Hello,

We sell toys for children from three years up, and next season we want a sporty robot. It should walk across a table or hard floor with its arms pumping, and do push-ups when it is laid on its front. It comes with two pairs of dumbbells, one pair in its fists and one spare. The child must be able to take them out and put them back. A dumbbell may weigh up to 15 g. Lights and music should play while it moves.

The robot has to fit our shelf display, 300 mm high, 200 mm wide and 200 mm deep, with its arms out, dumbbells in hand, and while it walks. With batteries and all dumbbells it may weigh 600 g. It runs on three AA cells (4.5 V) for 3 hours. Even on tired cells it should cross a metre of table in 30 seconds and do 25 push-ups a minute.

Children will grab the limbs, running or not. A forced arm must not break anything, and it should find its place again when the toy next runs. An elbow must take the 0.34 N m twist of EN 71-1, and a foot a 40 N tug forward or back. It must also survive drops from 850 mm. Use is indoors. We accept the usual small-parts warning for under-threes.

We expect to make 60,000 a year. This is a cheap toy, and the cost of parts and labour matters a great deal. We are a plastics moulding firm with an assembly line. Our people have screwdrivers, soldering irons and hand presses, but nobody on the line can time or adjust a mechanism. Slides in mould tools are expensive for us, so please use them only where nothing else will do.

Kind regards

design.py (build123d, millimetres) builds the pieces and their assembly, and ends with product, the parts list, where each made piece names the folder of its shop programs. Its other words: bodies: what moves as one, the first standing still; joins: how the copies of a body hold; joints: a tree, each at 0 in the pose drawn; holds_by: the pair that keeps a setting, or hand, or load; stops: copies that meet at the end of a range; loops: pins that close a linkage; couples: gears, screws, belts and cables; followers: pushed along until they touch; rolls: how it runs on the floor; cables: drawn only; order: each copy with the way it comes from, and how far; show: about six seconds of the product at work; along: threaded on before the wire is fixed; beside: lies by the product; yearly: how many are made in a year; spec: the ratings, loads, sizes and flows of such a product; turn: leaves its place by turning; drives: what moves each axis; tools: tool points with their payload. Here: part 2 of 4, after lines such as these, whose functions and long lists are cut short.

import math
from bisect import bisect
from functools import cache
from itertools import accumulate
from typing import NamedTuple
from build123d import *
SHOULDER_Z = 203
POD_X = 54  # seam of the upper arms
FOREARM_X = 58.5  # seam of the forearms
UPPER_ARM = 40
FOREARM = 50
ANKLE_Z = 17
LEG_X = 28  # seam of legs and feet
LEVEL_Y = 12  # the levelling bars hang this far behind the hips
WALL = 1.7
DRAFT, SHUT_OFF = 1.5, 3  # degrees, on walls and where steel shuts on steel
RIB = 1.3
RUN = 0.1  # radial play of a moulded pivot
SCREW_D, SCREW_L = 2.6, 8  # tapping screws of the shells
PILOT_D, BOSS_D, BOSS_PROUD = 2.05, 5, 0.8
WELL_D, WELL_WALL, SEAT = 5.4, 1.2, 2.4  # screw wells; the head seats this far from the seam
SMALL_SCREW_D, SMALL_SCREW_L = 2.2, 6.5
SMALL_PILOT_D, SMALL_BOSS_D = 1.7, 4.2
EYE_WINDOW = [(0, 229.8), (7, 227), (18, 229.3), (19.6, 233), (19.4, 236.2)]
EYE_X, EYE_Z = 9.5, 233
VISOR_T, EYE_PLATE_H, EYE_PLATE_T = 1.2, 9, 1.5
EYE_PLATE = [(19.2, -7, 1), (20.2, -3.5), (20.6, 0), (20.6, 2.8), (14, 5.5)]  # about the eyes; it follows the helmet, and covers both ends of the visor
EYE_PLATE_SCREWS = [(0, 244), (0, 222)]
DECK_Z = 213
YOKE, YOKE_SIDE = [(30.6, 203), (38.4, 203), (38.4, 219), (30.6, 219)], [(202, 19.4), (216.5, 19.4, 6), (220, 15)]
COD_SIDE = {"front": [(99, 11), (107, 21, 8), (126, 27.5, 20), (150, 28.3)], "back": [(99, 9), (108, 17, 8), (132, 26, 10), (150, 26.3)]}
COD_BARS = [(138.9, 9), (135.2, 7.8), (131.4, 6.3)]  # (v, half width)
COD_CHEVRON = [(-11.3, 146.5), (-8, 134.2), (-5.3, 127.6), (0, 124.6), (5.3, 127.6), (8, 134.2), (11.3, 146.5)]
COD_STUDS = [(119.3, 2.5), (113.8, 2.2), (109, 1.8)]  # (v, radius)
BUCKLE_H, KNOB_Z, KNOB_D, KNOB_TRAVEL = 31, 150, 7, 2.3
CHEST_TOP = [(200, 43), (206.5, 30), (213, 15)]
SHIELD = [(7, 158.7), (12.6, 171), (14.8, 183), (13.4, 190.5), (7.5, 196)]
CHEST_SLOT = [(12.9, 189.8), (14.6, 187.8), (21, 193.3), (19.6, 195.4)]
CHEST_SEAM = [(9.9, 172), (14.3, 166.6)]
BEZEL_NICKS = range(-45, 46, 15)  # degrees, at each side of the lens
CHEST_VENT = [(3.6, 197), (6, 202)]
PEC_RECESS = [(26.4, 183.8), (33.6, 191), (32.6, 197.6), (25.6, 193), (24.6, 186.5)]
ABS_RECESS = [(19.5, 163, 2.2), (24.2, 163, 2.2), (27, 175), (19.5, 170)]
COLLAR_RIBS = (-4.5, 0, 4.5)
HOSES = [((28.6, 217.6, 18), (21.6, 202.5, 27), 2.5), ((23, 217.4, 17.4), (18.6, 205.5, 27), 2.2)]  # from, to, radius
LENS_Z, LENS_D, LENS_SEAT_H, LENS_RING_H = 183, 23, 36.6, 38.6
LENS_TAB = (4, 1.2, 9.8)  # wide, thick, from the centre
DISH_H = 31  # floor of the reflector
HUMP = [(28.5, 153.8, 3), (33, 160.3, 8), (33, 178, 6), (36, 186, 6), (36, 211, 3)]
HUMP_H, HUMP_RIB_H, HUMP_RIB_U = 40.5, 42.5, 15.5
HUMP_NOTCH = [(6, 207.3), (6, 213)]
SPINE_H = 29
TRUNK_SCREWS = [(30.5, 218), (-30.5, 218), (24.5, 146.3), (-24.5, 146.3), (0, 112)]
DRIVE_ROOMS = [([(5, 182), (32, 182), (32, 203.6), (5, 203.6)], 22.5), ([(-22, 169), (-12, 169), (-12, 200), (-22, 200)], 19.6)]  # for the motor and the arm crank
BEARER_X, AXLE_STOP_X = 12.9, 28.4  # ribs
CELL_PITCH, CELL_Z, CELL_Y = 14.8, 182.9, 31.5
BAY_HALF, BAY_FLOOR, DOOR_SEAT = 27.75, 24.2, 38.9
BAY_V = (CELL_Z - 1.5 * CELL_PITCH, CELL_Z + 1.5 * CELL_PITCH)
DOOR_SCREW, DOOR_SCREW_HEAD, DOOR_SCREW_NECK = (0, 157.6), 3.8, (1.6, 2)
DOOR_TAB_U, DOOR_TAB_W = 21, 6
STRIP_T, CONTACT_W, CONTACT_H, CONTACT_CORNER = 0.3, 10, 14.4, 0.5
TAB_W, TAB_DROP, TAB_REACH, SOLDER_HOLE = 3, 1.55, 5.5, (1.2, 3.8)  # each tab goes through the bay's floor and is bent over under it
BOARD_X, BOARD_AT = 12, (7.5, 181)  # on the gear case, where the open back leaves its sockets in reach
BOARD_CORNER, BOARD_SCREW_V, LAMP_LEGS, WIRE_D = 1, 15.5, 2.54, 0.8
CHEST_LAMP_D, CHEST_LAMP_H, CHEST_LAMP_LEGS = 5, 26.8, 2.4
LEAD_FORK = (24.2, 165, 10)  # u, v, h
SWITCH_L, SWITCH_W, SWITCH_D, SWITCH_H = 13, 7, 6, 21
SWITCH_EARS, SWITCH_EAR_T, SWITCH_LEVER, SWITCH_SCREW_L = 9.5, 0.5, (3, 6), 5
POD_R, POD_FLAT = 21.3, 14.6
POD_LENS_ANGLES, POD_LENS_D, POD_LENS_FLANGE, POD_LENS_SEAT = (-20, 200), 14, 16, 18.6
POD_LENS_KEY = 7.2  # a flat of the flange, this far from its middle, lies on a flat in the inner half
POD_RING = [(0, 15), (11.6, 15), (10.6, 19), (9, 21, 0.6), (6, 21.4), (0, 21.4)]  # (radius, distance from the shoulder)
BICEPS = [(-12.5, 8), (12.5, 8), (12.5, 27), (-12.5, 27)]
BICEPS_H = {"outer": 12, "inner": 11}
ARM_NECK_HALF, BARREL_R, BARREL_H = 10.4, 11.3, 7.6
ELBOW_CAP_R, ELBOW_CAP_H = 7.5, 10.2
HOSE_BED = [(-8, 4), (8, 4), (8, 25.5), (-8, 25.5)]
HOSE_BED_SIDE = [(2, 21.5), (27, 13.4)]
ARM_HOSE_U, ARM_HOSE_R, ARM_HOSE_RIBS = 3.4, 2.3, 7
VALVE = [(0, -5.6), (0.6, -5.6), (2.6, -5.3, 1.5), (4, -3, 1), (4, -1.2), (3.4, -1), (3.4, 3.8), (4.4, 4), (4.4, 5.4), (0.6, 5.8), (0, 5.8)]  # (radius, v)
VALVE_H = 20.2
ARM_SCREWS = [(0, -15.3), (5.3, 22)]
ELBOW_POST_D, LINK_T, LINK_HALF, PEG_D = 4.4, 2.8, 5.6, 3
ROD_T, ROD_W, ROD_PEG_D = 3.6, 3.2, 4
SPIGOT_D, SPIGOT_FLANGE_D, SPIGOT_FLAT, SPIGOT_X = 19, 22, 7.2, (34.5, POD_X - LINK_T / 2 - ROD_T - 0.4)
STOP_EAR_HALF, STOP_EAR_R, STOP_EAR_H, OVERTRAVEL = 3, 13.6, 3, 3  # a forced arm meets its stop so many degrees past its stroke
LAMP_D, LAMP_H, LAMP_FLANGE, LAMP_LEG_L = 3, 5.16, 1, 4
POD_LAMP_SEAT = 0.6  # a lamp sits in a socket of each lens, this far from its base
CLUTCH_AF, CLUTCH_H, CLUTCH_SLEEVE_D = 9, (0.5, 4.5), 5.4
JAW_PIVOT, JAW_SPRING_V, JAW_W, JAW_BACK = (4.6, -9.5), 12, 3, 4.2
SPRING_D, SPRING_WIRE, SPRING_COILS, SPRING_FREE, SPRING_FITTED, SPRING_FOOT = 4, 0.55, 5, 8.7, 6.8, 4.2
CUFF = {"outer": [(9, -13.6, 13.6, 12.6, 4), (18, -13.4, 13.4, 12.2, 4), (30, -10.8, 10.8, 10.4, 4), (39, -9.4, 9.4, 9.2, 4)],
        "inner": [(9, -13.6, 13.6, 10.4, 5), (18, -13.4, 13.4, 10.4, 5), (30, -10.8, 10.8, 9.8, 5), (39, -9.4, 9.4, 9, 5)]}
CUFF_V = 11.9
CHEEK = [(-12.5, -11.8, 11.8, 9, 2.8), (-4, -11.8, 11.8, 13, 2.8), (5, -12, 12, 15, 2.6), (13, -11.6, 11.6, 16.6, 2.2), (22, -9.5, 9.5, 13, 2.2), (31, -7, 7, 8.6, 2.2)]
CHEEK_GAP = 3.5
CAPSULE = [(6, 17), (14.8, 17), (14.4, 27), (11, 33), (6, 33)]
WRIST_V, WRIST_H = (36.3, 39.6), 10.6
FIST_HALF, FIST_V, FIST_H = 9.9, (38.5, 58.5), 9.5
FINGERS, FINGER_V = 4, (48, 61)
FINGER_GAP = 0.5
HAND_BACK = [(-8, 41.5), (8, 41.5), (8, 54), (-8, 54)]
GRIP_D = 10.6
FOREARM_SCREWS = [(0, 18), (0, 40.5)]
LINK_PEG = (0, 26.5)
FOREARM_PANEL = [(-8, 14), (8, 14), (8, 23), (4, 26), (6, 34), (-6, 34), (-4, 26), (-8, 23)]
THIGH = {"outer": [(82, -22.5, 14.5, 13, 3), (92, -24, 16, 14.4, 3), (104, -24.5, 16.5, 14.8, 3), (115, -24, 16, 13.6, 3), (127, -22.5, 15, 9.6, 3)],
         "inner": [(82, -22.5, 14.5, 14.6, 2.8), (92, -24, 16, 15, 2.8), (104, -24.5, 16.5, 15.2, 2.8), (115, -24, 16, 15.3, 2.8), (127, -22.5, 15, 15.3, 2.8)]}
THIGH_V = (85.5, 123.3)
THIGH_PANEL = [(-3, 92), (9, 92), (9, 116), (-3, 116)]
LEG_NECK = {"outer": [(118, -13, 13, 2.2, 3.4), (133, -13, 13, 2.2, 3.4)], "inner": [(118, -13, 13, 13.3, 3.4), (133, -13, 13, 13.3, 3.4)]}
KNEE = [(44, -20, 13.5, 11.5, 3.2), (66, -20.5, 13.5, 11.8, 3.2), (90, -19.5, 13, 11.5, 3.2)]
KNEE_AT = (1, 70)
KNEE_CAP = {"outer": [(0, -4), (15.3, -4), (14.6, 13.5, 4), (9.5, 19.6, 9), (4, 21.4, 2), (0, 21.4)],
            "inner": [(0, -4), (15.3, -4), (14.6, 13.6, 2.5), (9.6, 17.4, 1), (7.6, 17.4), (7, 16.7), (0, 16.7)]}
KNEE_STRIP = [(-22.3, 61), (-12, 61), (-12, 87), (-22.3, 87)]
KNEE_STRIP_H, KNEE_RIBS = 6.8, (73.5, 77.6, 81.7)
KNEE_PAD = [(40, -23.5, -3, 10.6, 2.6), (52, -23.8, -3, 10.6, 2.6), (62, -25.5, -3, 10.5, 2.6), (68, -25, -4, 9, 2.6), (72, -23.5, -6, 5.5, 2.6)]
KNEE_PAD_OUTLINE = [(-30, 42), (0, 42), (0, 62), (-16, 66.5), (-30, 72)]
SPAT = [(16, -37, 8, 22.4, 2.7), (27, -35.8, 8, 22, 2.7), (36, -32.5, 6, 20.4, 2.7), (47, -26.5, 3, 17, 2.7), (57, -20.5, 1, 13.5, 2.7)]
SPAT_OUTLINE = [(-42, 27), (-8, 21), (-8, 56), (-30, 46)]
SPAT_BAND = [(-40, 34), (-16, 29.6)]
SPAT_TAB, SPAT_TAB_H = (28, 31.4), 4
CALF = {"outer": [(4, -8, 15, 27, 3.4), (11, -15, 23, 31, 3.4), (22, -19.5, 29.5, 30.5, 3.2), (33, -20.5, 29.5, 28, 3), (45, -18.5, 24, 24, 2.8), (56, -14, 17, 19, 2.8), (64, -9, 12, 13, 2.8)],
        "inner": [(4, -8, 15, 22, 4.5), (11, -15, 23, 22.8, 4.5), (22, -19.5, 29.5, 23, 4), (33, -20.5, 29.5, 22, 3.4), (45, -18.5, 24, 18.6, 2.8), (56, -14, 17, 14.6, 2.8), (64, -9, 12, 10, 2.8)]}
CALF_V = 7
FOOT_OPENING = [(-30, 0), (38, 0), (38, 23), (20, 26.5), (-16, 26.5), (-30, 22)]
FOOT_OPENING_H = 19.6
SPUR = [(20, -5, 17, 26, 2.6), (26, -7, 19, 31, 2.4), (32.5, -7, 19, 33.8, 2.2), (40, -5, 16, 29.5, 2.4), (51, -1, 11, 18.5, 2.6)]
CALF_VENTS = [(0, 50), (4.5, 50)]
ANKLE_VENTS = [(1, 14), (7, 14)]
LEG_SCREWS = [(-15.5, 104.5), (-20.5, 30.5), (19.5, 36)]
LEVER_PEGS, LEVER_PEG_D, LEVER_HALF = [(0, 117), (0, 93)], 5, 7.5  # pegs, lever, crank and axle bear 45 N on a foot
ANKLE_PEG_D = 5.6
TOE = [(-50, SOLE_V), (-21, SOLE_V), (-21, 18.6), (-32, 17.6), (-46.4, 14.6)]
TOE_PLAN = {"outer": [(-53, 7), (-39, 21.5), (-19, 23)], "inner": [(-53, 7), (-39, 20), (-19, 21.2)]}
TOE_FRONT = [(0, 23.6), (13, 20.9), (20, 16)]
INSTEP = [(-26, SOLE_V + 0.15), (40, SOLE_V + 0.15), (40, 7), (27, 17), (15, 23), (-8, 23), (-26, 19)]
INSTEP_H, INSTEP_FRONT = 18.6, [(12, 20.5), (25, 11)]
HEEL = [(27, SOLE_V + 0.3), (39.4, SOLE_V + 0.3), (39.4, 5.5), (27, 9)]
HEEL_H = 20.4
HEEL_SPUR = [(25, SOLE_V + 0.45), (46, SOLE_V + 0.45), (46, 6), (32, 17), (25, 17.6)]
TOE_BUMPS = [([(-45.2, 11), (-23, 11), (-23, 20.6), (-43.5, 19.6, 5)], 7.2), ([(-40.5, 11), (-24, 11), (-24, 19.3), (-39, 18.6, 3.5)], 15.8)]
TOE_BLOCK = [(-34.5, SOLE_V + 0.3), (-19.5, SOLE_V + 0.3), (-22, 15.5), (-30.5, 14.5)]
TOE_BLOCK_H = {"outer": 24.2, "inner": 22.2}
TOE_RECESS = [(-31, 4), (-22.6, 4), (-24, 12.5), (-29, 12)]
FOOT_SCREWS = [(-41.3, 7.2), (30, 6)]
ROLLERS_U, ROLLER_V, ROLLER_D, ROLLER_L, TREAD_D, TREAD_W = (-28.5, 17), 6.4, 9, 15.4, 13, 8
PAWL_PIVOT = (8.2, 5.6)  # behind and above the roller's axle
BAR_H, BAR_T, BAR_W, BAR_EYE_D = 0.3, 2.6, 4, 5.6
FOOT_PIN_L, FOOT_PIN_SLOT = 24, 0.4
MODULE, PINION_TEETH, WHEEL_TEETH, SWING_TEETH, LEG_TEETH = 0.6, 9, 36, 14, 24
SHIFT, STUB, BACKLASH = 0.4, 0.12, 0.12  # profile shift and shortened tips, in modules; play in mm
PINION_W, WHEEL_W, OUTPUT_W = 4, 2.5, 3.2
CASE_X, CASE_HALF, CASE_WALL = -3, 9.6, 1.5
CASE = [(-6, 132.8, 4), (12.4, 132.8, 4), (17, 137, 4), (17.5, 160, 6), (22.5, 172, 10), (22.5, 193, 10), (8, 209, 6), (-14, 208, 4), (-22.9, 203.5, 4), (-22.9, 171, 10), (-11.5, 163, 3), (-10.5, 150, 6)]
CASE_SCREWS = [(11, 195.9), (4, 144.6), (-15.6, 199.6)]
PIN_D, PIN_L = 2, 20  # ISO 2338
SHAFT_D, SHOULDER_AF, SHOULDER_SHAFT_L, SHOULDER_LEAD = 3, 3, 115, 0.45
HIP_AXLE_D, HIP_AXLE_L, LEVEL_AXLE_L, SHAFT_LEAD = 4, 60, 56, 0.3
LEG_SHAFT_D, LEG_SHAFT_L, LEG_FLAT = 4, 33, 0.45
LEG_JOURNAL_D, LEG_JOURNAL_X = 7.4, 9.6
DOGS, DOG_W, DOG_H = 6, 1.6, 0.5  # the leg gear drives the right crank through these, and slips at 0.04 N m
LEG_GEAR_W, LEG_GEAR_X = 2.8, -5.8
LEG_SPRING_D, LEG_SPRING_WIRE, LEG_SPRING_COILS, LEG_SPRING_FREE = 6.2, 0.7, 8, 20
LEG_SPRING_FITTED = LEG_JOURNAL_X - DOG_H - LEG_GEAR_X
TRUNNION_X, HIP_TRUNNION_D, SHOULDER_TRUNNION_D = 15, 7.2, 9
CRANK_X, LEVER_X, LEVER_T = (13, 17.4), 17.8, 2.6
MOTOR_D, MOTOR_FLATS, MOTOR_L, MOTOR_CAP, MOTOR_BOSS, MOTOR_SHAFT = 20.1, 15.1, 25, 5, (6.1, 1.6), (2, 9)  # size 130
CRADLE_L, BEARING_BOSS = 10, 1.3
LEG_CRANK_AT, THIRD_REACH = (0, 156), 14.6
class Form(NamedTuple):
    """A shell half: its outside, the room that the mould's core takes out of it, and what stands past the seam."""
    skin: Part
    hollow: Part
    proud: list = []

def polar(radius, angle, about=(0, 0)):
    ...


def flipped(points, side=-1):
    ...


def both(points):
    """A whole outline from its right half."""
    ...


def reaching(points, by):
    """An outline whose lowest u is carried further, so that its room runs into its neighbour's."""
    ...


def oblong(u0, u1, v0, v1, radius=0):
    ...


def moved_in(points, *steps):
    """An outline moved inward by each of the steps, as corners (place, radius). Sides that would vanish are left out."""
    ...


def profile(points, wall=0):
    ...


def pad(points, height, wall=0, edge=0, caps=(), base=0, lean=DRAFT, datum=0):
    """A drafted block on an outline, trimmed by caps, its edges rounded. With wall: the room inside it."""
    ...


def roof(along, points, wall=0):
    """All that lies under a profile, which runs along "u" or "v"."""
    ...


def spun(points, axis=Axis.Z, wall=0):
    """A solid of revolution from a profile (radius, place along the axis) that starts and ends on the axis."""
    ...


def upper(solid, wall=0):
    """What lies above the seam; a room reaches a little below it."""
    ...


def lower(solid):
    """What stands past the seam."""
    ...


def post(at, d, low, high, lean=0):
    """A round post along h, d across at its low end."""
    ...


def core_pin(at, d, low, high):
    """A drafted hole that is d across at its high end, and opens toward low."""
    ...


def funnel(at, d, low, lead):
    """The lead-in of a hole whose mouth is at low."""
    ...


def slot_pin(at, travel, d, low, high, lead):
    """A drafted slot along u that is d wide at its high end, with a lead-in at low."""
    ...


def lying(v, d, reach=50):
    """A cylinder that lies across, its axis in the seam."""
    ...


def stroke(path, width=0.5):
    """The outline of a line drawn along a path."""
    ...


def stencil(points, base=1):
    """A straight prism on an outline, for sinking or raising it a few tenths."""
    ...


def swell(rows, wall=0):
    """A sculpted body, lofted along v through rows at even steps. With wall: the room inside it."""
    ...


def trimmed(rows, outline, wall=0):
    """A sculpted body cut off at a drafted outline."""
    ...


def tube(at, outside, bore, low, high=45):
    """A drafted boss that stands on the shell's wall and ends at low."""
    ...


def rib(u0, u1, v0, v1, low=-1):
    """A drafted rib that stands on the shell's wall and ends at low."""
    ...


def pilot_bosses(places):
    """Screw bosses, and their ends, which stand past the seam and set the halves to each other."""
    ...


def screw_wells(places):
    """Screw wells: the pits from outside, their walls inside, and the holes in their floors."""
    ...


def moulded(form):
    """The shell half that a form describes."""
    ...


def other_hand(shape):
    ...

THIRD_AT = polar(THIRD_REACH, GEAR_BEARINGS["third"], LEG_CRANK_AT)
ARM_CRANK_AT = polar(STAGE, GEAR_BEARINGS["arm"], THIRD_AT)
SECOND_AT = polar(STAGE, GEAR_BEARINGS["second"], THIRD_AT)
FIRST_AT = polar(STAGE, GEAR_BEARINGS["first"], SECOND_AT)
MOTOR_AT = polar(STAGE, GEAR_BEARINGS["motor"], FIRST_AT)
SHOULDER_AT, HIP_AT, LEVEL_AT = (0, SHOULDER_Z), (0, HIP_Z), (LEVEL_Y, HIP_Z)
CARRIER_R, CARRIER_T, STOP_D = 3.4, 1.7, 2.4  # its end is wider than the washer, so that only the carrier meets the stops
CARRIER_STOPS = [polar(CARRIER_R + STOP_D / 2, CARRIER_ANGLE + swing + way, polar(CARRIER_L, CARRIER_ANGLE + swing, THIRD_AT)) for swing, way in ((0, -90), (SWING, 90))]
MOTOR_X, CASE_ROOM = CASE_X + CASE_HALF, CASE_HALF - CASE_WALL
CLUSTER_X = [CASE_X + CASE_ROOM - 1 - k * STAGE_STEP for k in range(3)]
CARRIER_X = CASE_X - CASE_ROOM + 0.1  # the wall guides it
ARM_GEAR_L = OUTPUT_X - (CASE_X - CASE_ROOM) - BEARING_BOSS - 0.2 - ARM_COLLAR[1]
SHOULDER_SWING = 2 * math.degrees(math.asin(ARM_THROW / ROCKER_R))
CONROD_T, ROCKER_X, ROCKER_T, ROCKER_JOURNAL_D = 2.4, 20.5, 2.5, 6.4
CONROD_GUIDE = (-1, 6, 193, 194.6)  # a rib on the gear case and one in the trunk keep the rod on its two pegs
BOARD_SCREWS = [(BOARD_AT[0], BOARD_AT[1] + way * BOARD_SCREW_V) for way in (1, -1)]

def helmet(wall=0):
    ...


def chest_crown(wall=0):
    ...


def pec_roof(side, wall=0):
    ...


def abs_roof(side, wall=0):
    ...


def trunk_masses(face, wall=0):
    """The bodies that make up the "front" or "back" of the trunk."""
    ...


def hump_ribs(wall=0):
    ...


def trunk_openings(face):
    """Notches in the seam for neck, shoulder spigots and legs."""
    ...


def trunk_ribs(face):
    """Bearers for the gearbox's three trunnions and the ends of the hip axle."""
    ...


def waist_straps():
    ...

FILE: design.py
@cache
def trunk_front_form():
    lens = Axis((0, LENS_Z, 0), (0, 0, 1))
    seat_r, tab_w, tab_t, tab_r = LENS_D / 2 + 0.1, *LENS_TAB
    with BuildPart() as skin:
        add(trunk_masses("front"))
        add(waist_straps())
        add(pad(both(SHIELD), 45, caps=[chest_crown(-0.8)], base=28, lean=6, datum=36))
        bezel = spun([(0, 33), (seat_r + 3, 33), (seat_r + 2.2, LENS_RING_H - 1), (seat_r + 0.6, LENS_RING_H), (0, LENS_RING_H)], lens)
        nicks = [stencil(flipped(stroke([polar(r, a, (0, LENS_Z)) for r in (seat_r + 0.9, seat_r + 2.1)], 0.6), side), 36) for a in BEZEL_NICKS for side in (1, -1)]
        add(bezel - [nick - bezel.moved(Pos(0, 0, -0.3)) for nick in nicks])
        add([pad(flipped(stroke([a[:2], b[:2]], 2 * r), side), 30, edge=0.75 * r, caps=[roof("v", [b[1:], a[1:]])], datum=b[2]) for a, b, r in HOSES for side in (1, -1)])
        add([pad(flipped(YOKE, side), 25, edge=0.6, caps=[roof("v", YOKE_SIDE)], base=10, datum=10) for side in (1, -1)])
        add([pad(oblong(u - 1.6, u + 1.6, 205, DECK_Z - 0.7), 30, caps=[roof("v", CHEST_TOP, -0.7)], base=14, datum=14) for u in COLLAR_RIBS])
        add([(stencil(oblong(-r, r, v - r - 0.2, v + r + 0.2, r - 0.1), 15) & roof("v", COD_SIDE["front"], -0.5)).solid() for v, r in COD_STUDS])
        # panel lines and recesses
        add([stencil(o, 20) - chest_crown(0.6) for o in (CHEST_SLOT, flipped(CHEST_SLOT), both(CHEST_VENT))], mode=Mode.SUBTRACT)
        add([stencil(flipped(stroke(CHEST_SEAM, 1), side), 20) - chest_crown(0.3) for side in (1, -1)], mode=Mode.SUBTRACT)
        add([stencil(flipped(PEC_RECESS, side), 15) - pec_roof(side, 0.7) for side in (1, -1)], mode=Mode.SUBTRACT)
        add([stencil(flipped(ABS_RECESS, side), 15) - abs_roof(side, 0.6) for side in (1, -1)], mode=Mode.SUBTRACT)
        lines = [stroke(COD_CHEVRON[1:-1], 0.6), *(stroke([(-w + 1, v), (w - 1, v)], 0.7) for v, w in COD_BARS)]
        add([stencil(line, 15) - roof("v", COD_SIDE["front"], 0.4) for line in lines], mode=Mode.SUBTRACT)
        # reflector behind the chest lens, and the switch's slot
        add(spun([(0, DISH_H), (5, DISH_H), (seat_r - 1.2, LENS_SEAT_H), (seat_r, LENS_SEAT_H), (seat_r + 0.1, 45), (0, 45)], lens), mode=Mode.SUBTRACT)
        add([post((0, LENS_Z), CHEST_LAMP_D + 0.1, DISH_H - 2, 33), *(stencil(oblong(-tab_w / 2 - 0.1, tab_w / 2 + 0.1, LENS_Z + s * tab_r - tab_t / 2 - 0.1, LENS_Z + s * tab_r + tab_t / 2 + 0.1), 30) for s in (1, -1))], mode=Mode.SUBTRACT)
        slot, travel = KNOB_D / 2 + 0.25, KNOB_TRAVEL + 0.25
        add(stencil(oblong(-slot, slot, KNOB_Z - slot - travel, KNOB_Z + slot + travel, slot), 27), mode=Mode.SUBTRACT)
    bosses, ends = pilot_bosses(TRUNK_SCREWS)
    with BuildPart() as hollow:
        add([*trunk_masses("front", WALL), *trunk_openings("front"), pad(oblong(-SWITCH_W / 2 - 1, SWITCH_W / 2 + 1, KNOB_Z - 7, KNOB_Z + 13), SWITCH_H + 6.5, base=15, datum=SWITCH_H)])
        add([pad(outline, high, base=5, datum=high - 10) for outline, high in DRIVE_ROOMS])
        add(spun([(0, DISH_H - 1.4), (5.6, DISH_H - 1.4), (seat_r + 1.2, LENS_SEAT_H - 1.2), (seat_r + 1.3, 45), (0, 45)], lens), mode=Mode.SUBTRACT)
        add([*bosses, *(r & skin.part for r in trunk_ribs("front"))], mode=Mode.SUBTRACT)
        add(tube((0, LENS_Z), CHEST_LAMP_D + 2.6, CHEST_LAMP_D + 0.1, CHEST_LAMP_H + LAMP_FLANGE, DISH_H), mode=Mode.SUBTRACT)
        add([tube((0, KNOB_Z + s * SWITCH_EARS), SMALL_BOSS_D, SMALL_PILOT_D, SWITCH_H) for s in (1, -1)], mode=Mode.SUBTRACT)
        motor_end = CASE_X + CASE_HALF + MOTOR_L + 0.1
        add(rib(motor_end, motor_end + RIB, MOTOR_AT[1] - 4, MOTOR_AT[1] + 4, 4 - MOTOR_AT[0]), mode=Mode.SUBTRACT)  # keeps the motor in its cradle
        guard = -LEVER_X - CONROD_T - 0.6
        add(rib(guard - RIB, guard, ARM_CRANK_AT[1] - 4.5, ARM_CRANK_AT[1] + 4.5, 4), mode=Mode.SUBTRACT)  # keeps the connecting rod on its crank, and the wires off it
        u, v, h = LEAD_FORK  # a fork grips the switch's four leads, clear of the leg lever
        add(rib(u - 2.9, u + 2.9, v - RIB / 2, v + RIB / 2, h - 2) - pad(oblong(u - WIRE_D, u + WIRE_D, v - 2, v + 2), h + WIRE_D, base=h - 3, lean=3, datum=h), mode=Mode.SUBTRACT)
    return Form(skin.part, hollow.part, ends)


def door_outline(gap=0):
    u, (v0, v1) = BAY_HALF + 1.6 + gap, BAY_V
    return both([(4.2 + gap, DOOR_SCREW[1] - 2.9 - gap, 1.5), (4.2 + gap, v0 - 1.5 - gap), (u, v0 - 1.5 - gap, 2), (u, v1 + gap, 1)])


def contact_places():
    """For each contact: the end wall that it stands at, its middle, and how many cells it serves."""
    return [(side, CELL_Z + side * step * CELL_PITCH, cells) for side in (1, -1) for step, cells in ((1, 1), (-0.5, 2))]


@cache
def trunk_back_form():
    pits, walls, holes = screw_wells(TRUNK_SCREWS)
    v0, v1 = BAY_V
    bay = oblong(-BAY_HALF, BAY_HALF, v0, v1)
    with BuildPart() as room_for_cells:
        add(pad(bay, 50, base=BAY_FLOOR, lean=-0.6, datum=BAY_FLOOR))
        add([pad(oblong(-18, 18, CELL_Z + s * CELL_PITCH / 2 - 1.2, CELL_Z + s * CELL_PITCH / 2 + 1.2), BAY_FLOOR + 3, base=BAY_FLOOR - 1, lean=10, datum=BAY_FLOOR) for s in (1, -1)], mode=Mode.SUBTRACT)
        for side, v, cells in contact_places():  # a lip over each edge of a contact
            for way in (1, -1):
                edge = v + way * contact_half_width(cells)
                lip = [(BAY_HALF + 1, edge + way * 0.15), (BAY_HALF - STRIP_T - 0.1, edge + way * 0.15), (BAY_HALF - STRIP_T - 0.1, edge - way * 0.8), (BAY_HALF - 1.6, edge - way * 0.8), (BAY_HALF - 1.6, edge + way * 2.6), (BAY_HALF + 1, edge + way * 2.6)]
                add(pad(flipped(lip, -side), BAY_FLOOR + 3, base=BAY_FLOOR - 1, lean=0), mode=Mode.SUBTRACT)
    with BuildPart() as skin:
        add([*trunk_masses("back"), *hump_ribs()])
        add(waist_straps())
        add(pad(both(HUMP_NOTCH), 50, base=SPINE_H + 1, lean=-2, datum=SPINE_H) - pad(oblong(-20, 20, 200, HUMP[-1][1] - 1.2), HUMP_H - 1, base=20, datum=SPINE_H), mode=Mode.SUBTRACT)
        add([room_for_cells.part, pad(door_outline(0.15), 50, base=DOOR_SEAT, lean=-1, datum=DOOR_SEAT), *pits, post(DOOR_SCREW, SMALL_PILOT_D - 0.1, DOOR_SEAT - SCREW_L + 0.5, 50, -0.6)], mode=Mode.SUBTRACT)
    with BuildPart() as hollow:
        add([*trunk_masses("back", WALL), *trunk_openings("back")])
        add([pad(bay, 50, -1.5, base=BAY_FLOOR - 1.5, lean=-0.6, datum=BAY_FLOOR), pad(door_outline(1.8), 50, base=DOOR_SEAT - 1.6, lean=-0.6, datum=DOOR_SEAT)], mode=Mode.SUBTRACT)
        add([rib(*sorted((s * (BAY_HALF + 0.6), s * (BAY_HALF + 6))), v0 - 3.6, v0 + 1.5, BAY_FLOOR - 1.2) for s in (1, -1)], mode=Mode.SUBTRACT)  # ties the bay to the back pack
        rocker_end = ROCKER_X + ROCKER_T + 0.3  # this rib keeps the rocker on its shaft
        add(rib(rocker_end, rocker_end + RIB, SHOULDER_Z - 6, SHOULDER_Z, SHOULDER_AF / 2 + 0.6), mode=Mode.SUBTRACT)
        notch = HUMP_NOTCH[0][0] + 1.8
        add([rib(-notch, notch, v1 + 2.9, DECK_Z, SPINE_H - 1), rib(-notch, notch, v1 + 0.5, DECK_Z, HUMP_H - 2.7)], mode=Mode.SUBTRACT)
        add([*walls, *(r & skin.part for r in trunk_ribs("back")), rib(-BOSS_D / 2, BOSS_D / 2, 150, v0 - 1, DOOR_SEAT - SCREW_L - 0.8)], mode=Mode.SUBTRACT)
        add(holes)
        add([pad(flipped(oblong(DOOR_TAB_U - DOOR_TAB_W / 2 - 0.3, DOOR_TAB_U + DOOR_TAB_W / 2 + 0.3, v1 - 0.5, v1 + 2.2), s), DOOR_SEAT, base=BAY_FLOOR - 3, lean=SHUT_OFF, datum=DOOR_SEAT - 6) for s in (1, -1)])
        add([pad(flipped(oblong(BAY_HALF - 1.1, BAY_HALF - 0.02, v - TAB_W / 2 - 0.2, v + TAB_W / 2 + 0.2), -side), BAY_FLOOR + 0.2, base=BAY_FLOOR - 3, lean=0) for side, v, _ in contact_places()])
    return Form(skin.part, hollow.part)


def make_trunk_front():
    return moulded(trunk_front_form())


def make_trunk_back():
    return moulded(trunk_back_form())


# ---------------------------------------------------------------- upper arms
def pod_lens_axes():
    return [Axis((0, 0, 0), (*polar(1, angle), 0)) for angle in POD_LENS_ANGLES]


def upper_arm_masses(side, wall=0):
    elbow = Axis((0, UPPER_ARM, 0), (0, 0, 1))
    ball = upper(Solid.make_sphere(POD_R - wall, Plane((0, 0, 0), x_dir=(0, 0, -1), z_dir=(0, 1, 0))), wall)
    barrel = [(0, -3), (BARREL_R + 0.08, -3), (BARREL_R - 0.2, BARREL_H, 1)]
    if side == "inner":
        ball = (ball & post((0, 0), 60, -1, POD_FLAT - wall)).solid()
        barrel += [(ELBOW_CAP_R, BARREL_H), (ELBOW_CAP_R - 0.2, ELBOW_CAP_H, 0.8), (0, ELBOW_CAP_H)]
    else:
        barrel += [(0, BARREL_H)]
    masses = [ball, pad(BICEPS, BICEPS_H[side], wall, 3), pad(oblong(-ARM_NECK_HALF, ARM_NECK_HALF, 20, UPPER_ARM), BARREL_H - 0.3, wall, 1.2), upper(spun(barrel, elbow, wall), wall)]
    return masses + [pad(HOSE_BED, 30, wall, 1.2, [roof("v", HOSE_BED_SIDE, wall)], base=6)] * (side == "outer")


@cache
def upper_arm_form(side):
    lens_r, flange_r = POD_LENS_D / 2 + 0.1, POD_LENS_FLANGE / 2 + 0.1
    pits, walls, holes = screw_wells(ARM_SCREWS)
    bosses, ends = pilot_bosses(ARM_SCREWS)
    elbow = (0, UPPER_ARM)
    with BuildPart() as skin:
        add(upper_arm_masses(side))
        add([upper(spun(POD_RING, axis)) for axis in pod_lens_axes()])
        if side == "outer":
            valve = spun(VALVE, Axis((0, 0, VALVE_H), (0, 1, 0)))
            add((valve & stencil(oblong(-9, 9, -9, 9), VALVE_H)).solid())
            add(Solid.extrude(Plane.XY.offset(VALVE_H) * profile(both(VALVE[1:-1])), (0, 0, -1.5)))
            (v0, h0), (v1, h1) = HOSE_BED_SIDE
            steps = [9.5 + 2.2 * k for k in range(ARM_HOSE_RIBS)]
            add([pad(oblong(s * ARM_HOSE_U - ARM_HOSE_R, s * ARM_HOSE_U + ARM_HOSE_R, v - 0.8, v + 0.8), h0 + (h1 - h0) * (v - v0) / (v1 - v0) + 1.3, edge=0.6, base=h1 - 0.4 + (v1 - v - 2) * (h0 - h1) / (v1 - v0), lean=0) for v in steps for s in (1, -1)])
        else:
            add(pits, mode=Mode.SUBTRACT)
    with BuildPart() as hollow:
        add(upper_arm_masses(side, WALL))
        add([rib(POD_LENS_SEAT - 2.3, POD_R, -POD_R / 1.8, POD_R / 1.8).rotate(Axis.Z, angle) for angle in POD_LENS_ANGLES], mode=Mode.SUBTRACT)
        groove = [(0, 14), (lens_r - 0.6, 14), (lens_r - 0.6, POD_LENS_SEAT - 1.35), (flange_r, POD_LENS_SEAT - 1.2), (flange_r, POD_LENS_SEAT + 0.1), (lens_r, POD_LENS_SEAT + 0.2), (lens_r, 21.6), (1, 22.2), (0, 22.2)]
        add([(upper(spun(groove, axis), 1) & post((0, 0), 60, -1, POD_LENS_KEY + 0.08 if side == "inner" else POD_R)).solid() for axis in pod_lens_axes()])
        add(pad([(-9.6, 30), (13, 30), (13, 54), (-13, 54), (-13, 36)], LINK_T / 2 + 0.2, base=-0.5))  # the elbow link's slot
        if side == "inner":
            add(rib(-WELL_D / 2, WELL_D / 2, -POD_R, ARM_SCREWS[0][1] - WELL_D / 2), mode=Mode.SUBTRACT)  # ties the well to the pod
            add([*walls, tube(elbow, ELBOW_POST_D + 2.2, ELBOW_POST_D + 0.1, LINK_T / 2 + ROD_T + 0.6)], mode=Mode.SUBTRACT)
            for way, swing in ((1, -OVERTRAVEL), (-1, SHOULDER_SWING + OVERTRAVEL)):  # stops for the spigot's ear
                stop = rib(SPIGOT_FLANGE_D / 2, POD_R, *sorted((way * (STOP_EAR_HALF + 0.05), way * (STOP_EAR_HALF + 2.2))), POD_FLAT - WALL - STOP_EAR_H - 0.2)
                add(stop.rotate(Axis.Z, 180 - swing), mode=Mode.SUBTRACT)
            add([*holes, post((0, 0), SPIGOT_D + 2 * RUN, 5, POD_FLAT + 0.3)])
            ends = []
        else:
            low, high = CLUTCH_H
            pivots = [flipped([JAW_PIVOT], s)[0] for s in (1, -1)]
            pivot = tube(elbow, ELBOW_POST_D - 0.15, PILOT_D, WALL + 0.4 - ELBOW_CAP_H)
            foot = SPRING_FOOT + SPRING_FITTED
            add([*bosses, pivot, tube(elbow, ELBOW_POST_D + 2, ELBOW_POST_D - 1, LINK_T / 2 + 0.15), tube((0, 0), CLUTCH_AF - 3.4, 3, high + 0.3)], mode=Mode.SUBTRACT)
            add([post(p, PEG_D - 0.1, -1, high + 1, -0.6) + post(p, PEG_D + 1, high + 0.1, 30, -0.6) for p in pivots], mode=Mode.SUBTRACT)
            add([rib(*sorted((s * foot, s * (foot + RIB))), JAW_SPRING_V - 2.5, JAW_SPRING_V + 6, low - 0.4) for s in (1, -1)], mode=Mode.SUBTRACT)
            for reach, v, gap in ((foot + 0.5, JAW_SPRING_V, 0.1), (*JAW_PIVOT, 0.3)):  # ties between the springs' seats, and between the jaws' posts
                add(rib(-reach, reach, v - RIB / 2, v + RIB / 2, high + gap), mode=Mode.SUBTRACT)
            ends += [lower(pivot)]
    return Form(skin.part, hollow.part, ends)


def make_left_upper_arm_outer():
    return moulded(upper_arm_form("outer"))


def make_right_upper_arm_inner():
    return moulded(upper_arm_form("inner"))


def make_right_upper_arm_outer():
    return other_hand(make_left_upper_arm_outer())


def make_left_upper_arm_inner():
    return other_hand(make_right_upper_arm_inner())


# ---------------------------------------------------------------- forearms
def forearm_masses(side, wall=0):
    masses = [trimmed(CUFF[side], oblong(-20, 20, CUFF_V, 45), wall), pad(oblong(-FIST_HALF + 0.3, FIST_HALF - 0.3, FIST_V[0] - 3 * (wall > 0), FIST_V[1] + 1.5), FIST_H, wall, 2.5)]
    if side == "outer":
        masses += [trimmed(CHEEK, both([(12.6, -BARREL_R - 0.3, 10.6), (12.6, 40)]), wall)]
    return masses


@cache
def forearm_form(side):
    pits, walls, holes = screw_wells(FOREARM_SCREWS)
    link_near, link_far = FOREARM_X - POD_X - LINK_T / 2, FOREARM_X - POD_X + LINK_T / 2
    pitch = 2 * FIST_HALF / FINGERS
    with BuildPart() as skin:
        add(forearm_masses(side))
        add([pad(flipped(CAPSULE, s), 4.4, edge=1.8) for s in (1, -1)])
        add(pad(oblong(-FIST_HALF - 0.1, FIST_HALF + 0.1, *WRIST_V), WRIST_H, edge=0.8))
        knuckles = roof("v", [(FINGER_V[0] - 1, FIST_H + 0.7), (FINGER_V[1] - 2.5, FIST_H + 0.7), (FINGER_V[1] + 1, FIST_H - 2.4)])
        add([pad(oblong(-FIST_HALF + k * pitch + FINGER_GAP / 2, -FIST_HALF + (k + 1) * pitch - FINGER_GAP / 2, *FINGER_V), FIST_H + 2, edge=0.8, caps=[knuckles], lean=0.6) for k in range(FINGERS)])
        if side == "outer":
            add(pad(HAND_BACK, 20, edge=0.8, caps=[roof("u", [(-10, FIST_H + 1.1), (0, FIST_H + 3.2, 20), (10, FIST_H + 1.1)])], base=FIST_H - 1, datum=FIST_H))
        else:
            add(stencil(FOREARM_PANEL, 5) - swell(CUFF[side], 0.5), mode=Mode.SUBTRACT)
            add([pits[1], post(FOREARM_SCREWS[0], WELL_D, link_far + 1.5, 20, -0.75)], mode=Mode.SUBTRACT)
    with BuildPart() as hollow:
        add(forearm_masses(side, WALL))
        if side == "outer":
            add(pad(oblong(-15, 15, -15, CUFF_V - 0.05), CHEEK_GAP, base=-0.5, datum=CHEEK_GAP, lean=1))  # the upper arm's barrel turns here
            bosses, ends = pilot_bosses(FOREARM_SCREWS)
            posts = [tube(FOREARM_SCREWS[0], BOSS_D, PILOT_D, -link_far) + tube(FOREARM_SCREWS[0], BOSS_D + 1.2, BOSS_D - 1, -link_near), tube(LINK_PEG, BOSS_D, PILOT_D, -link_near)]
            add([bosses[1], *posts], mode=Mode.SUBTRACT)
            ends = [ends[1], *map(lower, posts)]
        else:
            add([walls[1], post(FOREARM_SCREWS[0], WELL_D + 2 * WELL_WALL, link_far, 20, -0.75), post(LINK_PEG, PEG_D, link_near + 0.2, 20) + post(LINK_PEG, PEG_D + 1.4, link_far, 20, -0.6)], mode=Mode.SUBTRACT)
            add([holes[1], post(FOREARM_SCREWS[0], SCREW_D + 0.2, 0, link_far + 1.8), pad(oblong(-LINK_HALF - 0.4, LINK_HALF + 0.4, CUFF_V - 0.5, CUFF_V + 3), link_far + 0.05, base=-0.5, lean=1, datum=link_far)])
            ends = []
        add(lying(FOREARM, GRIP_D) & pad(oblong(-FIST_HALF - 1, FIST_HALF + 1, 30, 70), 20, base=-1, lean=3))
    return Form(skin.part, hollow.part, ends)


def make_forearm_outer():
    return moulded(forearm_form("outer"))


def make_forearm_inner():
    return moulded(forearm_form("inner"))

# ---------------------------------------------------------------- legs
def leg_masses(side, wall=0):
    through = 4 * (wall > 0)  # the spat and the neck are open at their ends
    (u0, v0), (u1, v1), *top = SPAT_OUTLINE
    low, (v, *section) = LEG_NECK[side]
    return [trimmed(THIGH[side], oblong(-40, 40, *THIGH_V), wall), trimmed([low, (v + 4, *section)], oblong(-40, 40, 100, v + through), wall),
            swell(KNEE, wall), upper(spun(KNEE_CAP[side], Axis((*KNEE_AT, 0), (0, 0, 1)), wall), wall),
            pad(KNEE_STRIP, KNEE_STRIP_H, wall, 1), trimmed(KNEE_PAD, KNEE_PAD_OUTLINE, wall),
            trimmed(SPAT, [(u0, v0 - through), (u1, v1 - through), *top], wall), trimmed(CALF[side], oblong(-40, 40, CALF_V, 80), wall), *[swell(SPUR, wall)] * (side == "outer")]


@cache
def leg_form(side):
    pits, walls, holes = screw_wells(LEG_SCREWS)
    bosses, ends = pilot_bosses(LEG_SCREWS)
    lever_near, lever_far = LEG_X - LEVER_X - LEVER_T, LEG_X - LEVER_X
    ankle = (0, ANKLE_Z)
    with BuildPart() as skin:
        add(leg_masses(side))
        add([pad(oblong(KNEE_STRIP[0][0] - 0.9, KNEE_STRIP[0][0] + 1, v - 1.3, v + 1.3), KNEE_STRIP_H - 1.2, edge=0.7) for v in KNEE_RIBS])
        add((pad(oblong(-45, -30, *SPAT_TAB), SPAT_TAB_H) & swell(SPAT, -0.5)).solid())
        add(stencil(stroke(SPAT_BAND, 0.6), 1.5) - swell(SPAT, 0.3), mode=Mode.SUBTRACT)
        if side == "outer":
            add((stencil(THIGH_PANEL, 5) & swell(THIGH[side], -0.9)).solid())
            add([stencil(oblong(u - 1.3, u + 1.3, v, v + 4.5), 5) - swell(CALF[side], 0.6) for u, v in CALF_VENTS], mode=Mode.SUBTRACT)
        else:
            add([stencil(oblong(u - 2, u + 2, v - 2.5, v + 2.5), 5) - swell(CALF[side], 0.5) for u, v in ANKLE_VENTS], mode=Mode.SUBTRACT)
            add(pits, mode=Mode.SUBTRACT)
    with BuildPart() as hollow:
        add([*leg_masses(side, WALL), pad(FOOT_OPENING, FOOT_OPENING_H, base=-0.5, lean=SHUT_OFF, datum=5)])
        add(tube(ankle, ANKLE_PEG_D, 2.8, INSTEP_H - 5) + tube(ankle, ANKLE_PEG_D + 2, ANKLE_PEG_D - 1, INSTEP_H + 0.2), mode=Mode.SUBTRACT)
        if side == "inner":
            add([*walls, *(rib(-30, 30, v - RIB / 2, v + RIB / 2, lever_far + 0.1) for _, v in LEVER_PEGS)], mode=Mode.SUBTRACT)
            add([post(p, LEVER_PEG_D - 0.1, lever_near - 2, 30, -0.6) + post(p, LEVER_PEG_D + 1.4, lever_far, 30, -0.6) for p in LEVER_PEGS], mode=Mode.SUBTRACT)
            add([core_pin(p, 2.2, lever_near - 3, lever_far + 2.6) for p in LEVER_PEGS])
            add(holes)
            ends = []
        else:
            sockets = [tube(p, LEVER_PEG_D + 2.3, LEVER_PEG_D + 0.1, 0.05 - lever_near) - funnel(p, LEVER_PEG_D + 0.1, 0.05 - lever_near, 0.4) for p in LEVER_PEGS]
            add([*bosses, *sockets], mode=Mode.SUBTRACT)
            ends += [lower(s) for s in sockets]
    return Form(skin.part, hollow.part, ends)


def make_left_leg_outer():
    return moulded(leg_form("outer"))


def make_right_leg_inner():
    return moulded(leg_form("inner"))


def make_right_leg_outer():
    return other_hand(make_left_leg_outer())


def make_left_leg_inner():
    return other_hand(make_right_leg_inner())


# ---------------------------------------------------------------- feet
def foot_masses(side, wall=0):
    return [pad(TOE, 30, wall, 0.7, [roof("u", TOE_PLAN[side], wall), roof("v", TOE_FRONT, wall)], lean=0.8),
            pad(reaching(INSTEP, 2.4 * wall), INSTEP_H, wall, 1, [roof("v", INSTEP_FRONT, wall)], lean=0.8),
            pad(HEEL_SPUR, 7, wall, 1, lean=0.8), *(pad(outline, high, wall, 1.4, lean=0.8) for outline, high in TOE_BUMPS)]


@cache
def foot_form(side):
    pits, walls, holes = screw_wells(FOOT_SCREWS)
    bosses, ends = pilot_bosses(FOOT_SCREWS)
    ankle, bar = (0, ANKLE_Z), (LEVEL_Y, ANKLE_Z)
    pins = [p for u in ROLLERS_U for p in ((u, ROLLER_V), (u + PAWL_PIVOT[0], ROLLER_V + PAWL_PIVOT[1]))]
    with BuildPart() as skin:
        add([*foot_masses(side), pad(HEEL, HEEL_H, edge=0.8, lean=0.8), pad(TOE_BLOCK, TOE_BLOCK_H[side], edge=0.7, lean=0.8)])
        add(post(ankle, ANKLE_PEG_D + 3.2, 10, INSTEP_H, 0.6))
        add([pad(TOE_RECESS, 30, base=TOE_BLOCK_H[side] - 1.3, lean=-12, datum=TOE_BLOCK_H[side]), post(ankle, ANKLE_PEG_D + 1.5 * RUN, INSTEP_H - 5.5, 30, -0.6)], mode=Mode.SUBTRACT)
        if side == "inner":
            add(pits, mode=Mode.SUBTRACT)
    with BuildPart() as hollow:
        add(foot_masses(side, WALL))
        add([pad(oblong(u - 5.7, u + 5.7, -1, 5), ROLLER_L / 2 + 0.2, base=-0.5, lean=SHUT_OFF, datum=TREAD_W / 2) for u in ROLLERS_U])
        mouth, tip = ROLLER_L / 2 + 0.2, FOOT_PIN_L / 2
        if side == "outer":  # the pins are pressed into this half, and their tips rest in short slots of the inner half
            seats = [post(p, PIN_D - 0.03, 0, tip) + funnel(p, PIN_D - 0.03, mouth, 0.3) for p in pins]
        else:
            seats = [slot_pin(p, FOOT_PIN_SLOT, PIN_D + 0.04, mouth, tip + 0.3, 0.5) for p in pins]
        sockets = [post(p, PIN_D + 2.4, mouth, 30, -0.6) - seat for p, seat in zip(pins, seats)]
        add([post(ankle, ANKLE_PEG_D + 2.8, INSTEP_H - 6.8, 30, -0.6), *sockets], mode=Mode.SUBTRACT)
        tie = 0.35 * (WELL_D + 2 * WELL_WALL if side == "inner" else BOSS_D)
        add([rib(u - tie, u + tie, 0, v - tie) for u, v in FOOT_SCREWS], mode=Mode.SUBTRACT)  # ties the screws' bosses to the sole
        if side == "inner":
            add(pad(oblong(LEVEL_Y - 3.4, LEVEL_Y + 3.4, ANKLE_Z, 25), BAR_H + BAR_T + 0.3, base=-0.5, lean=SHUT_OFF, datum=BAR_T / 2))
            add([*walls, tube(bar, PEG_D + 2.2, PEG_D + 0.1, BAR_H + BAR_T + 0.2) - funnel(bar, PEG_D + 0.1, BAR_H + BAR_T + 0.2, 0.4)], mode=Mode.SUBTRACT)
            add(holes)
            ends = []
        else:
            add([*bosses, post(bar, PEG_D + 1, -1, 30, -0.6)], mode=Mode.SUBTRACT)
            peg = post(bar, PEG_D - 0.1, -BAR_H - BAR_T - 2.5, 0, -0.6)
            ends += [peg.chamfer(0.4, None, peg.edges().group_by(Axis.Z)[0])]
    return Form(skin.part, hollow.part, ends)


def make_left_foot_outer():
    return moulded(foot_form("outer"))


def make_right_foot_inner():
    return moulded(foot_form("inner"))


def make_right_foot_outer():
    return other_hand(make_left_foot_outer())


def make_left_foot_inner():
    return other_hand(make_right_foot_inner())


# ---------------------------------------------------------------- visor, lenses, knob and door
ON_BASE = (Align.CENTER, Align.CENTER, Align.MIN)


@cache
def visor_form():
    pane = [(p.X, p.Y) for p, _ in moved_in(both(EYE_WINDOW), 0.1)[0]]
    with BuildPart() as skin:
        add((pad(oblong(-25, 25, EYE_Z - 8.2, EYE_Z + 6), 30, base=EYE_PLATE_H + 0.05, datum=EYE_PLATE_H) & helmet(WALL + 0.05)).solid())
        add((pad(pane, 30, base=EYE_PLATE_H + 2, lean=1, datum=EYE_PLATE_H) & helmet(0.8)).solid())
    return Form(skin.part, helmet(WALL + VISOR_T))


def make_visor():
    return moulded(visor_form())


def make_eye_plate():
    """Holds the eye lamps, and the visor against the face."""
    eyes = [(side * EYE_X, 0) for side in (1, -1)]
    (_, top), (_, bottom) = EYE_PLATE_SCREWS
    with BuildPart() as plate:
        with BuildSketch():
            add(profile(both(EYE_PLATE)))
            with Locations((0, (top + bottom) / 2 - EYE_Z)):
                SlotCenterToCenter(top - bottom, 6, rotation=90)
            with Locations(*((0, v - EYE_Z) for v in (top, bottom))):
                Circle(SMALL_SCREW_D / 2 + 0.1, mode=Mode.SUBTRACT)
        extrude(amount=EYE_PLATE_T)
        add([post(p, 8.4, EYE_PLATE_T, 8.2, 1.5) for p in eyes])
        add([post(p, 5, 0, 6, 2) + post(p, 3.05, 5, 9) + post(p, 5.8, 7.3, 9) for p in eyes], mode=Mode.SUBTRACT)
    return plate.part


def lens_dome(radius, rim, crown):
    """A spherical cap on a short drum."""
    with BuildPart() as dome:
        with BuildSketch(Plane.XZ):
            with BuildLine():
                Polyline((0, crown), (0, 0), (radius, 0), (radius - 0.05, rim))
                RadiusArc((0, crown), (radius - 0.05, rim), ((radius - 0.05) ** 2 + (crown - rim) ** 2) / (2 * (crown - rim)))
            make_face()
        revolve(axis=Axis.Z)
    return dome.part


def prisms(radius, rim, crown, pitch):
    """The room under a lens, with the grid of ribs that breaks up the light."""
    count = int(radius * 0.8 / pitch + 0.5)
    with BuildPart() as room:
        add(lens_dome(radius, rim, crown))
        with BuildSketch():
            with GridLocations(pitch, pitch, 2 * count, 1):
                Rectangle(0.8, 3 * radius)
            with GridLocations(pitch, pitch, 1, 2 * count):
                Rectangle(3 * radius, 0.8)
            Circle(radius - 0.6, mode=Mode.INTERSECT)
        grid = extrude(amount=crown + 1, mode=Mode.PRIVATE)
        add(grid - lens_dome(radius, rim + 1, crown + 1).moved(Pos(0, 0, -1.3)), mode=Mode.SUBTRACT)
    return room.part


def gate_flat(solid, depth=0.45):
    """A flat on the rim at +x leaves room for the gate's vestige."""
    return split(solid, Plane.YZ.offset(solid.bounding_box().max.X - depth), Keep.BOTTOM, Mode.PRIVATE)


@cache
def chest_lens_form():
    wide, thick, out = LENS_TAB
    tabs = [oblong(-wide / 2, wide / 2, s * out - thick / 2, s * out + thick / 2) for s in (1, -1)]
    return Form(gate_flat(lens_dome(LENS_D / 2, 1.8, 4), 0.35), prisms(LENS_D / 2 - 1.3, 0.7, 2.6, 2.6) - [stencil(t, -1) for t in tabs], [pad(t, 0, base=-2.8, lean=0) for t in tabs])


def make_chest_lens():
    return moulded(chest_lens_form())


@cache
def shoulder_lens_form():
    room = prisms(POD_LENS_D / 2 - 1.3, 2.7, 5.2, 2.4) - post((0, 0), LAMP_D + 2.2, POD_LAMP_SEAT, 7, -0.6) + core_pin((0, 0), LAMP_D + 0.05, 0.3, 5)  # with the lamp's socket
    flange = split(gate_flat(post((0, 0), POD_LENS_FLANGE, 0, 1.1)), Plane.YZ.offset(-POD_LENS_KEY), Keep.TOP, Mode.PRIVATE)
    return Form(lens_dome(POD_LENS_D / 2, 3.5, 6.5) + flange, room)


def make_shoulder_lens():
    return moulded(shoulder_lens_form())


def make_switch_knob():
    socket = SWITCH_LEVER[0] / 2 - 0.04  # tight on the switch's square lever
    with BuildPart() as knob:
        Box(9.6, 8.2, 1.1, align=ON_BASE)  # the flange behind the buckle
        add(post((0, 0), KNOB_D, 1.1, 4.4, 1))
        fillet(knob.edges().group_by(Axis.Z)[-1], 0.4)
        with Locations((0, 0, 4.4)), GridLocations(1, 1.3, 1, 4):
            Box(KNOB_D, 0.5, 0.6, mode=Mode.SUBTRACT)
        add(post((0, 0), 6, -4.5, 0, -1))
        add([pad(oblong(-socket, socket, -socket, socket), -1, base=-4.5, lean=0.6, datum=-1), post((0, 0), 2.5, -1, 2.6, 0.6)], mode=Mode.SUBTRACT)  # the lever's end bears on the step
    return knob.part


@cache
def battery_door_form():
    v0, v1 = BAY_V
    tabs = [flipped(oblong(DOOR_TAB_U - DOOR_TAB_W / 2, DOOR_TAB_U + DOOR_TAB_W / 2, v1 - 1.6, v1 + 1.7), s) for s in (1, -1)]
    with BuildPart() as skin:
        add(pad(door_outline(), HUMP_H, base=DOOR_SEAT, lean=1, datum=DOOR_SEAT))
        for s in (1, -1):  # the back pack's ribs run on over the door
            add((pad(flipped(oblong(HUMP_RIB_U, 40, 150, 215), s), HUMP_RIB_H, edge=2, base=15, lean=1) & pad(door_outline(-0.06), 50, base=HUMP_H, lean=1, datum=HUMP_H)).solid())
        hole = DOOR_SCREW_NECK[0] + 0.3
        add([post(DOOR_SCREW, hole, DOOR_SEAT - 1, 50), post(DOOR_SCREW, hole - 0.2, HUMP_H - (DOOR_SCREW_HEAD - hole + 0.2) / 2, HUMP_H + 0.2, -45)], mode=Mode.SUBTRACT)
    hollow = Part() + [pad(flipped(oblong(HUMP_RIB_U + 2, BAY_HALF - 1.2, v0 + 0.4, v1 - 2), s), HUMP_RIB_H - 1.6, base=DOOR_SEAT - 0.5, datum=DOOR_SEAT) for s in (1, -1)]
    return Form(skin.part, hollow, [pad(t, DOOR_SEAT, base=DOOR_SEAT - 1.4, lean=0) for t in tabs])


def make_battery_door():
    return moulded(battery_door_form())


# ---------------------------------------------------------------- gearbox
@cache
def gear_case_form(side):
    """side 1 carries the motor, side -1 the arm crank."""
    def h(x):
        return side * (x - CASE_X)

    clusters = FIRST_AT, SECOND_AT, THIRD_AT
    faces = [h(x) + 0.15 if side > 0 else h(x - WHEEL_W - PINION_W) + 0.15 for x in CLUSTER_X]
    pits, walls, holes = screw_wells(CASE_SCREWS)
    bosses, ends = pilot_bosses(CASE_SCREWS)
    mouths = [low if side > 0 or p is not THIRD_AT else CASE_ROOM for p, low in zip(clusters, faces)]
    sockets = [core_pin(p, PIN_D + 0.02, min(low, 0) - 0.5, PIN_L / 2 + 0.1) + funnel(p, PIN_D + 0.1, low - 0.05, 0.35) for p, low in zip(clusters, mouths)]
    journal = LEG_JOURNAL_D + 0.15
    with BuildPart() as skin:
        add(pad(CASE, CASE_HALF, edge=1.5, lean=1))
        add([post(p, PIN_D + 2.6, CASE_HALF - 1, PIN_L / 2 + 1.2) for p in clusters])
        add([core_pin(HIP_AT, HIP_TRUNNION_D - 0.05, CASE_HALF - 1, h(side * TRUNNION_X)), core_pin(LEG_CRANK_AT, journal + 2.8, CASE_HALF - 1, h(side * (CRANK_X[0] - 0.2)))])
        if side > 0:
            add(post(LEVEL_AT, 6, CASE_HALF - 1, h(BEARER_X - 0.3), 1))
            add([core_pin(p, SMALL_BOSS_D + 0.2, CASE_HALF - 1, h(BOARD_X)) for p in BOARD_SCREWS])
            add([post(p, SMALL_PILOT_D - 0.05, CASE_HALF - 0.2, 20, -0.6) for p in BOARD_SCREWS], mode=Mode.SUBTRACT)
            cradle = post(MOTOR_AT, MOTOR_D + 3, CASE_HALF - 2, CASE_HALF + CRADLE_L, 0.8) - post(MOTOR_AT, MOTOR_D - 0.08, CASE_HALF, CASE_HALF + CRADLE_L + 1, -0.6)  # its two jaws grip the can
            add(cradle & pad(oblong(MOTOR_AT[0] - 6.5, MOTOR_AT[0] + 6.5, 170, 215), 30, lean=1, datum=CASE_HALF))
            add(rib(MOTOR_AT[0] + MOTOR_FLATS / 2 + 0.05, MOTOR_AT[0] + MOTOR_FLATS / 2 + 1.4, MOTOR_AT[1] - 4, MOTOR_AT[1] + 4, -CASE_HALF - 2.8).mirror(Plane.XY) & stencil(CASE, CASE_HALF - 1))
        else:
            add(core_pin(SHOULDER_AT, SHOULDER_TRUNNION_D - 0.05, CASE_HALF - 2, h(-TRUNNION_X)))
            add(pad(oblong(*CONROD_GUIDE), h(0.5 - LEVER_X), base=CASE_HALF - 1, lean=1, datum=h(-LEVER_X)))
            add(pits, mode=Mode.SUBTRACT)
    with BuildPart() as hollow:
        add(pad(CASE, CASE_HALF, CASE_WALL, lean=1))
        add([post(p, PIN_D + 2.1, low if low > 0 else -1, 20, -0.6) for p, low in zip(clusters, mouths) if low < CASE_ROOM], mode=Mode.SUBTRACT)
        if side > 0:
            add(bosses, mode=Mode.SUBTRACT)
            add([post(MOTOR_AT, MOTOR_BOSS[0] + 0.1, 5, CASE_HALF + 0.2), post(SHOULDER_AT, SHOULDER_AF + 1.2, 5, CASE_HALF + 0.2)])
        else:
            add([*walls, *(post(p, STOP_D, h(CARRIER_X + CARRIER_T) + 0.1, 20) for p in CARRIER_STOPS)], mode=Mode.SUBTRACT)
            add(post(ARM_CRANK_AT, SHAFT_D + 2.8, CASE_ROOM - BEARING_BOSS, 20, -0.6), mode=Mode.SUBTRACT)
            add([*holes, core_pin(SHOULDER_AT, ROCKER_JOURNAL_D + 2 * RUN, 5, h(-TRUNNION_X) + 0.2)])
            ends = [post(FIRST_AT, PIN_D + 2.1, faces[0], 0) - sockets[0]]
        add(sockets)
        bores = ((ARM_CRANK_AT, SHAFT_D + 0.12, CASE_X), (LEG_CRANK_AT, journal, side * CRANK_X[0]), (HIP_AT, HIP_AXLE_D + 0.05, side * TRUNNION_X), (LEVEL_AT, SHAFT_D - side * 0.04, BEARER_X))
        add([(post if d < SHAFT_D else core_pin)(p, d, 5, max(h(x), CASE_HALF) + 0.2) for p, d, x in bores])  # the seat that grips has no draft
        add([funnel(p, d + 0.1, CASE_ROOM - BEARING_BOSS * (side < 0 and p is ARM_CRANK_AT) - 0.05, 0.35) for p, d, _ in bores])
    return Form(skin.part, hollow.part, ends)


def make_gear_case_left():
    return moulded(gear_case_form(1))


def make_gear_case_right():
    return other_hand(moulded(gear_case_form(-1)))


def spur(teeth, shift=0, stub=STUB):
    """The face of an involute spur gear, 20 degrees, with a tooth on +x."""
    pitch, pressure = MODULE * teeth / 2, math.radians(20)
    base, tip, root = pitch * math.cos(pressure), pitch + MODULE * (1 + shift - stub), pitch - MODULE * (1.25 - shift)

    def half(radius):
        roll = math.acos(min(base / radius, 1))
        thick = MODULE * (math.pi / 2 + 2 * shift * math.tan(pressure)) - BACKLASH / 2
        return math.degrees(thick / (2 * pitch) + math.tan(pressure) - pressure - math.tan(roll) + roll)

    edges = []
    for k in range(teeth):
        angle = 360 * k / teeth
        up, down = ([polar(r, angle + way * half(r)) for r in (root, base, (base + tip) / 2, tip)] for way in (-1, 1))
        edges += [Edge.make_line(*up[:2]), Edge.make_three_point_arc(*up[1:]), Edge.make_line(up[3], down[3]), Edge.make_three_point_arc(*down[:0:-1]), Edge.make_line(down[1], down[0]),
                  Edge.make_line(down[0], polar(root, angle + 360 / teeth - half(root)))]
    return Face(Wire(edges))


def bore(d, length, low=0, lean=0):
    """A hole along z with a lead-in at each end."""
    far = d / 2 + length * math.tan(math.radians(lean))
    with BuildPart() as hole:
        with BuildSketch(Plane.XZ):
            Polygon((0, low), (d / 2 + 0.25, low), (d / 2, low + 0.25), (far, low + length - 0.25), (far + 0.25, low + length), (0, low + length), align=None)
        revolve(axis=Axis.Z)
    return hole.part


def make_motor_pinion():
    with BuildPart() as pinion:
        extrude(spur(PINION_TEETH, SHIFT), PINION_W, dir=(0, 0, 1))
        add(bore(MOTOR_SHAFT[0] - 0.04, PINION_W), mode=Mode.SUBTRACT)
    return pinion.part


def make_cluster_gear():
    with BuildPart() as gear:
        extrude(spur(WHEEL_TEETH, -SHIFT), WHEEL_W, dir=(0, 0, 1))
        extrude(spur(PINION_TEETH, SHIFT), WHEEL_W + PINION_W, dir=(0, 0, 1))
        add(post((0, 0), 16, 0, 0.9) - post((0, 0), 5.5, 0, 0.9), mode=Mode.SUBTRACT)
        add(bore(PIN_D + 0.12, WHEEL_W + PINION_W), mode=Mode.SUBTRACT)
    return gear.part


def output_gear(teeth, shift, width, hub_d, length, bore_d):
    with BuildPart() as gear:
        extrude(spur(teeth, shift), width, dir=(0, 0, 1))
        Cylinder(hub_d / 2, length, align=ON_BASE)
        add(post((0, 0), MODULE * teeth - 4.6, 0, 1.3) - post((0, 0), hub_d + 0.4, 0, 1.3), mode=Mode.SUBTRACT)
        add(bore(bore_d, length), mode=Mode.SUBTRACT)
    return gear.part


def dogs(base, play=0):
    """Ridges with flanks of 45 degrees that cross the axis, and point from base toward -z."""
    with BuildPart() as ridges:
        for k in range(DOGS // 2):
            with BuildSketch(Plane.YZ.rotated((0, 0, 360 * k / DOGS))):
                Polygon(*both([(DOG_W / 2 + play, base), (DOG_W / 2 - DOG_H, base - DOG_H - play)]), align=None)
            extrude(amount=LEG_JOURNAL_D / 2 + 0.5, both=True)
    return ridges.part


def make_arm_gear():
    return output_gear(WHEEL_TEETH, -SHIFT, OUTPUT_W, 6, ARM_GEAR_L, SHAFT_D - 0.08)


def make_leg_gear():
    """Loose on its shaft; a spring presses its grooves on the right crank's dogs."""
    length = LEG_JOURNAL_X + LEG_GEAR_X
    with BuildPart() as gear:
        add(output_gear(LEG_TEETH, 0, LEG_GEAR_W, LEG_JOURNAL_D - 0.4, length, LEG_SHAFT_D + 0.12))
        add(dogs(length, 0.03), mode=Mode.SUBTRACT)
    return gear.part


def sleeve(d, wire, length):
    with BuildPart() as spring:
        Cylinder(d / 2, length, align=ON_BASE)
        Cylinder(d / 2 - wire, length, align=ON_BASE, mode=Mode.SUBTRACT)
    return spring.part


def make_leg_clutch_spring():
    return sleeve(LEG_SPRING_D, LEG_SPRING_WIRE, LEG_SPRING_FITTED)
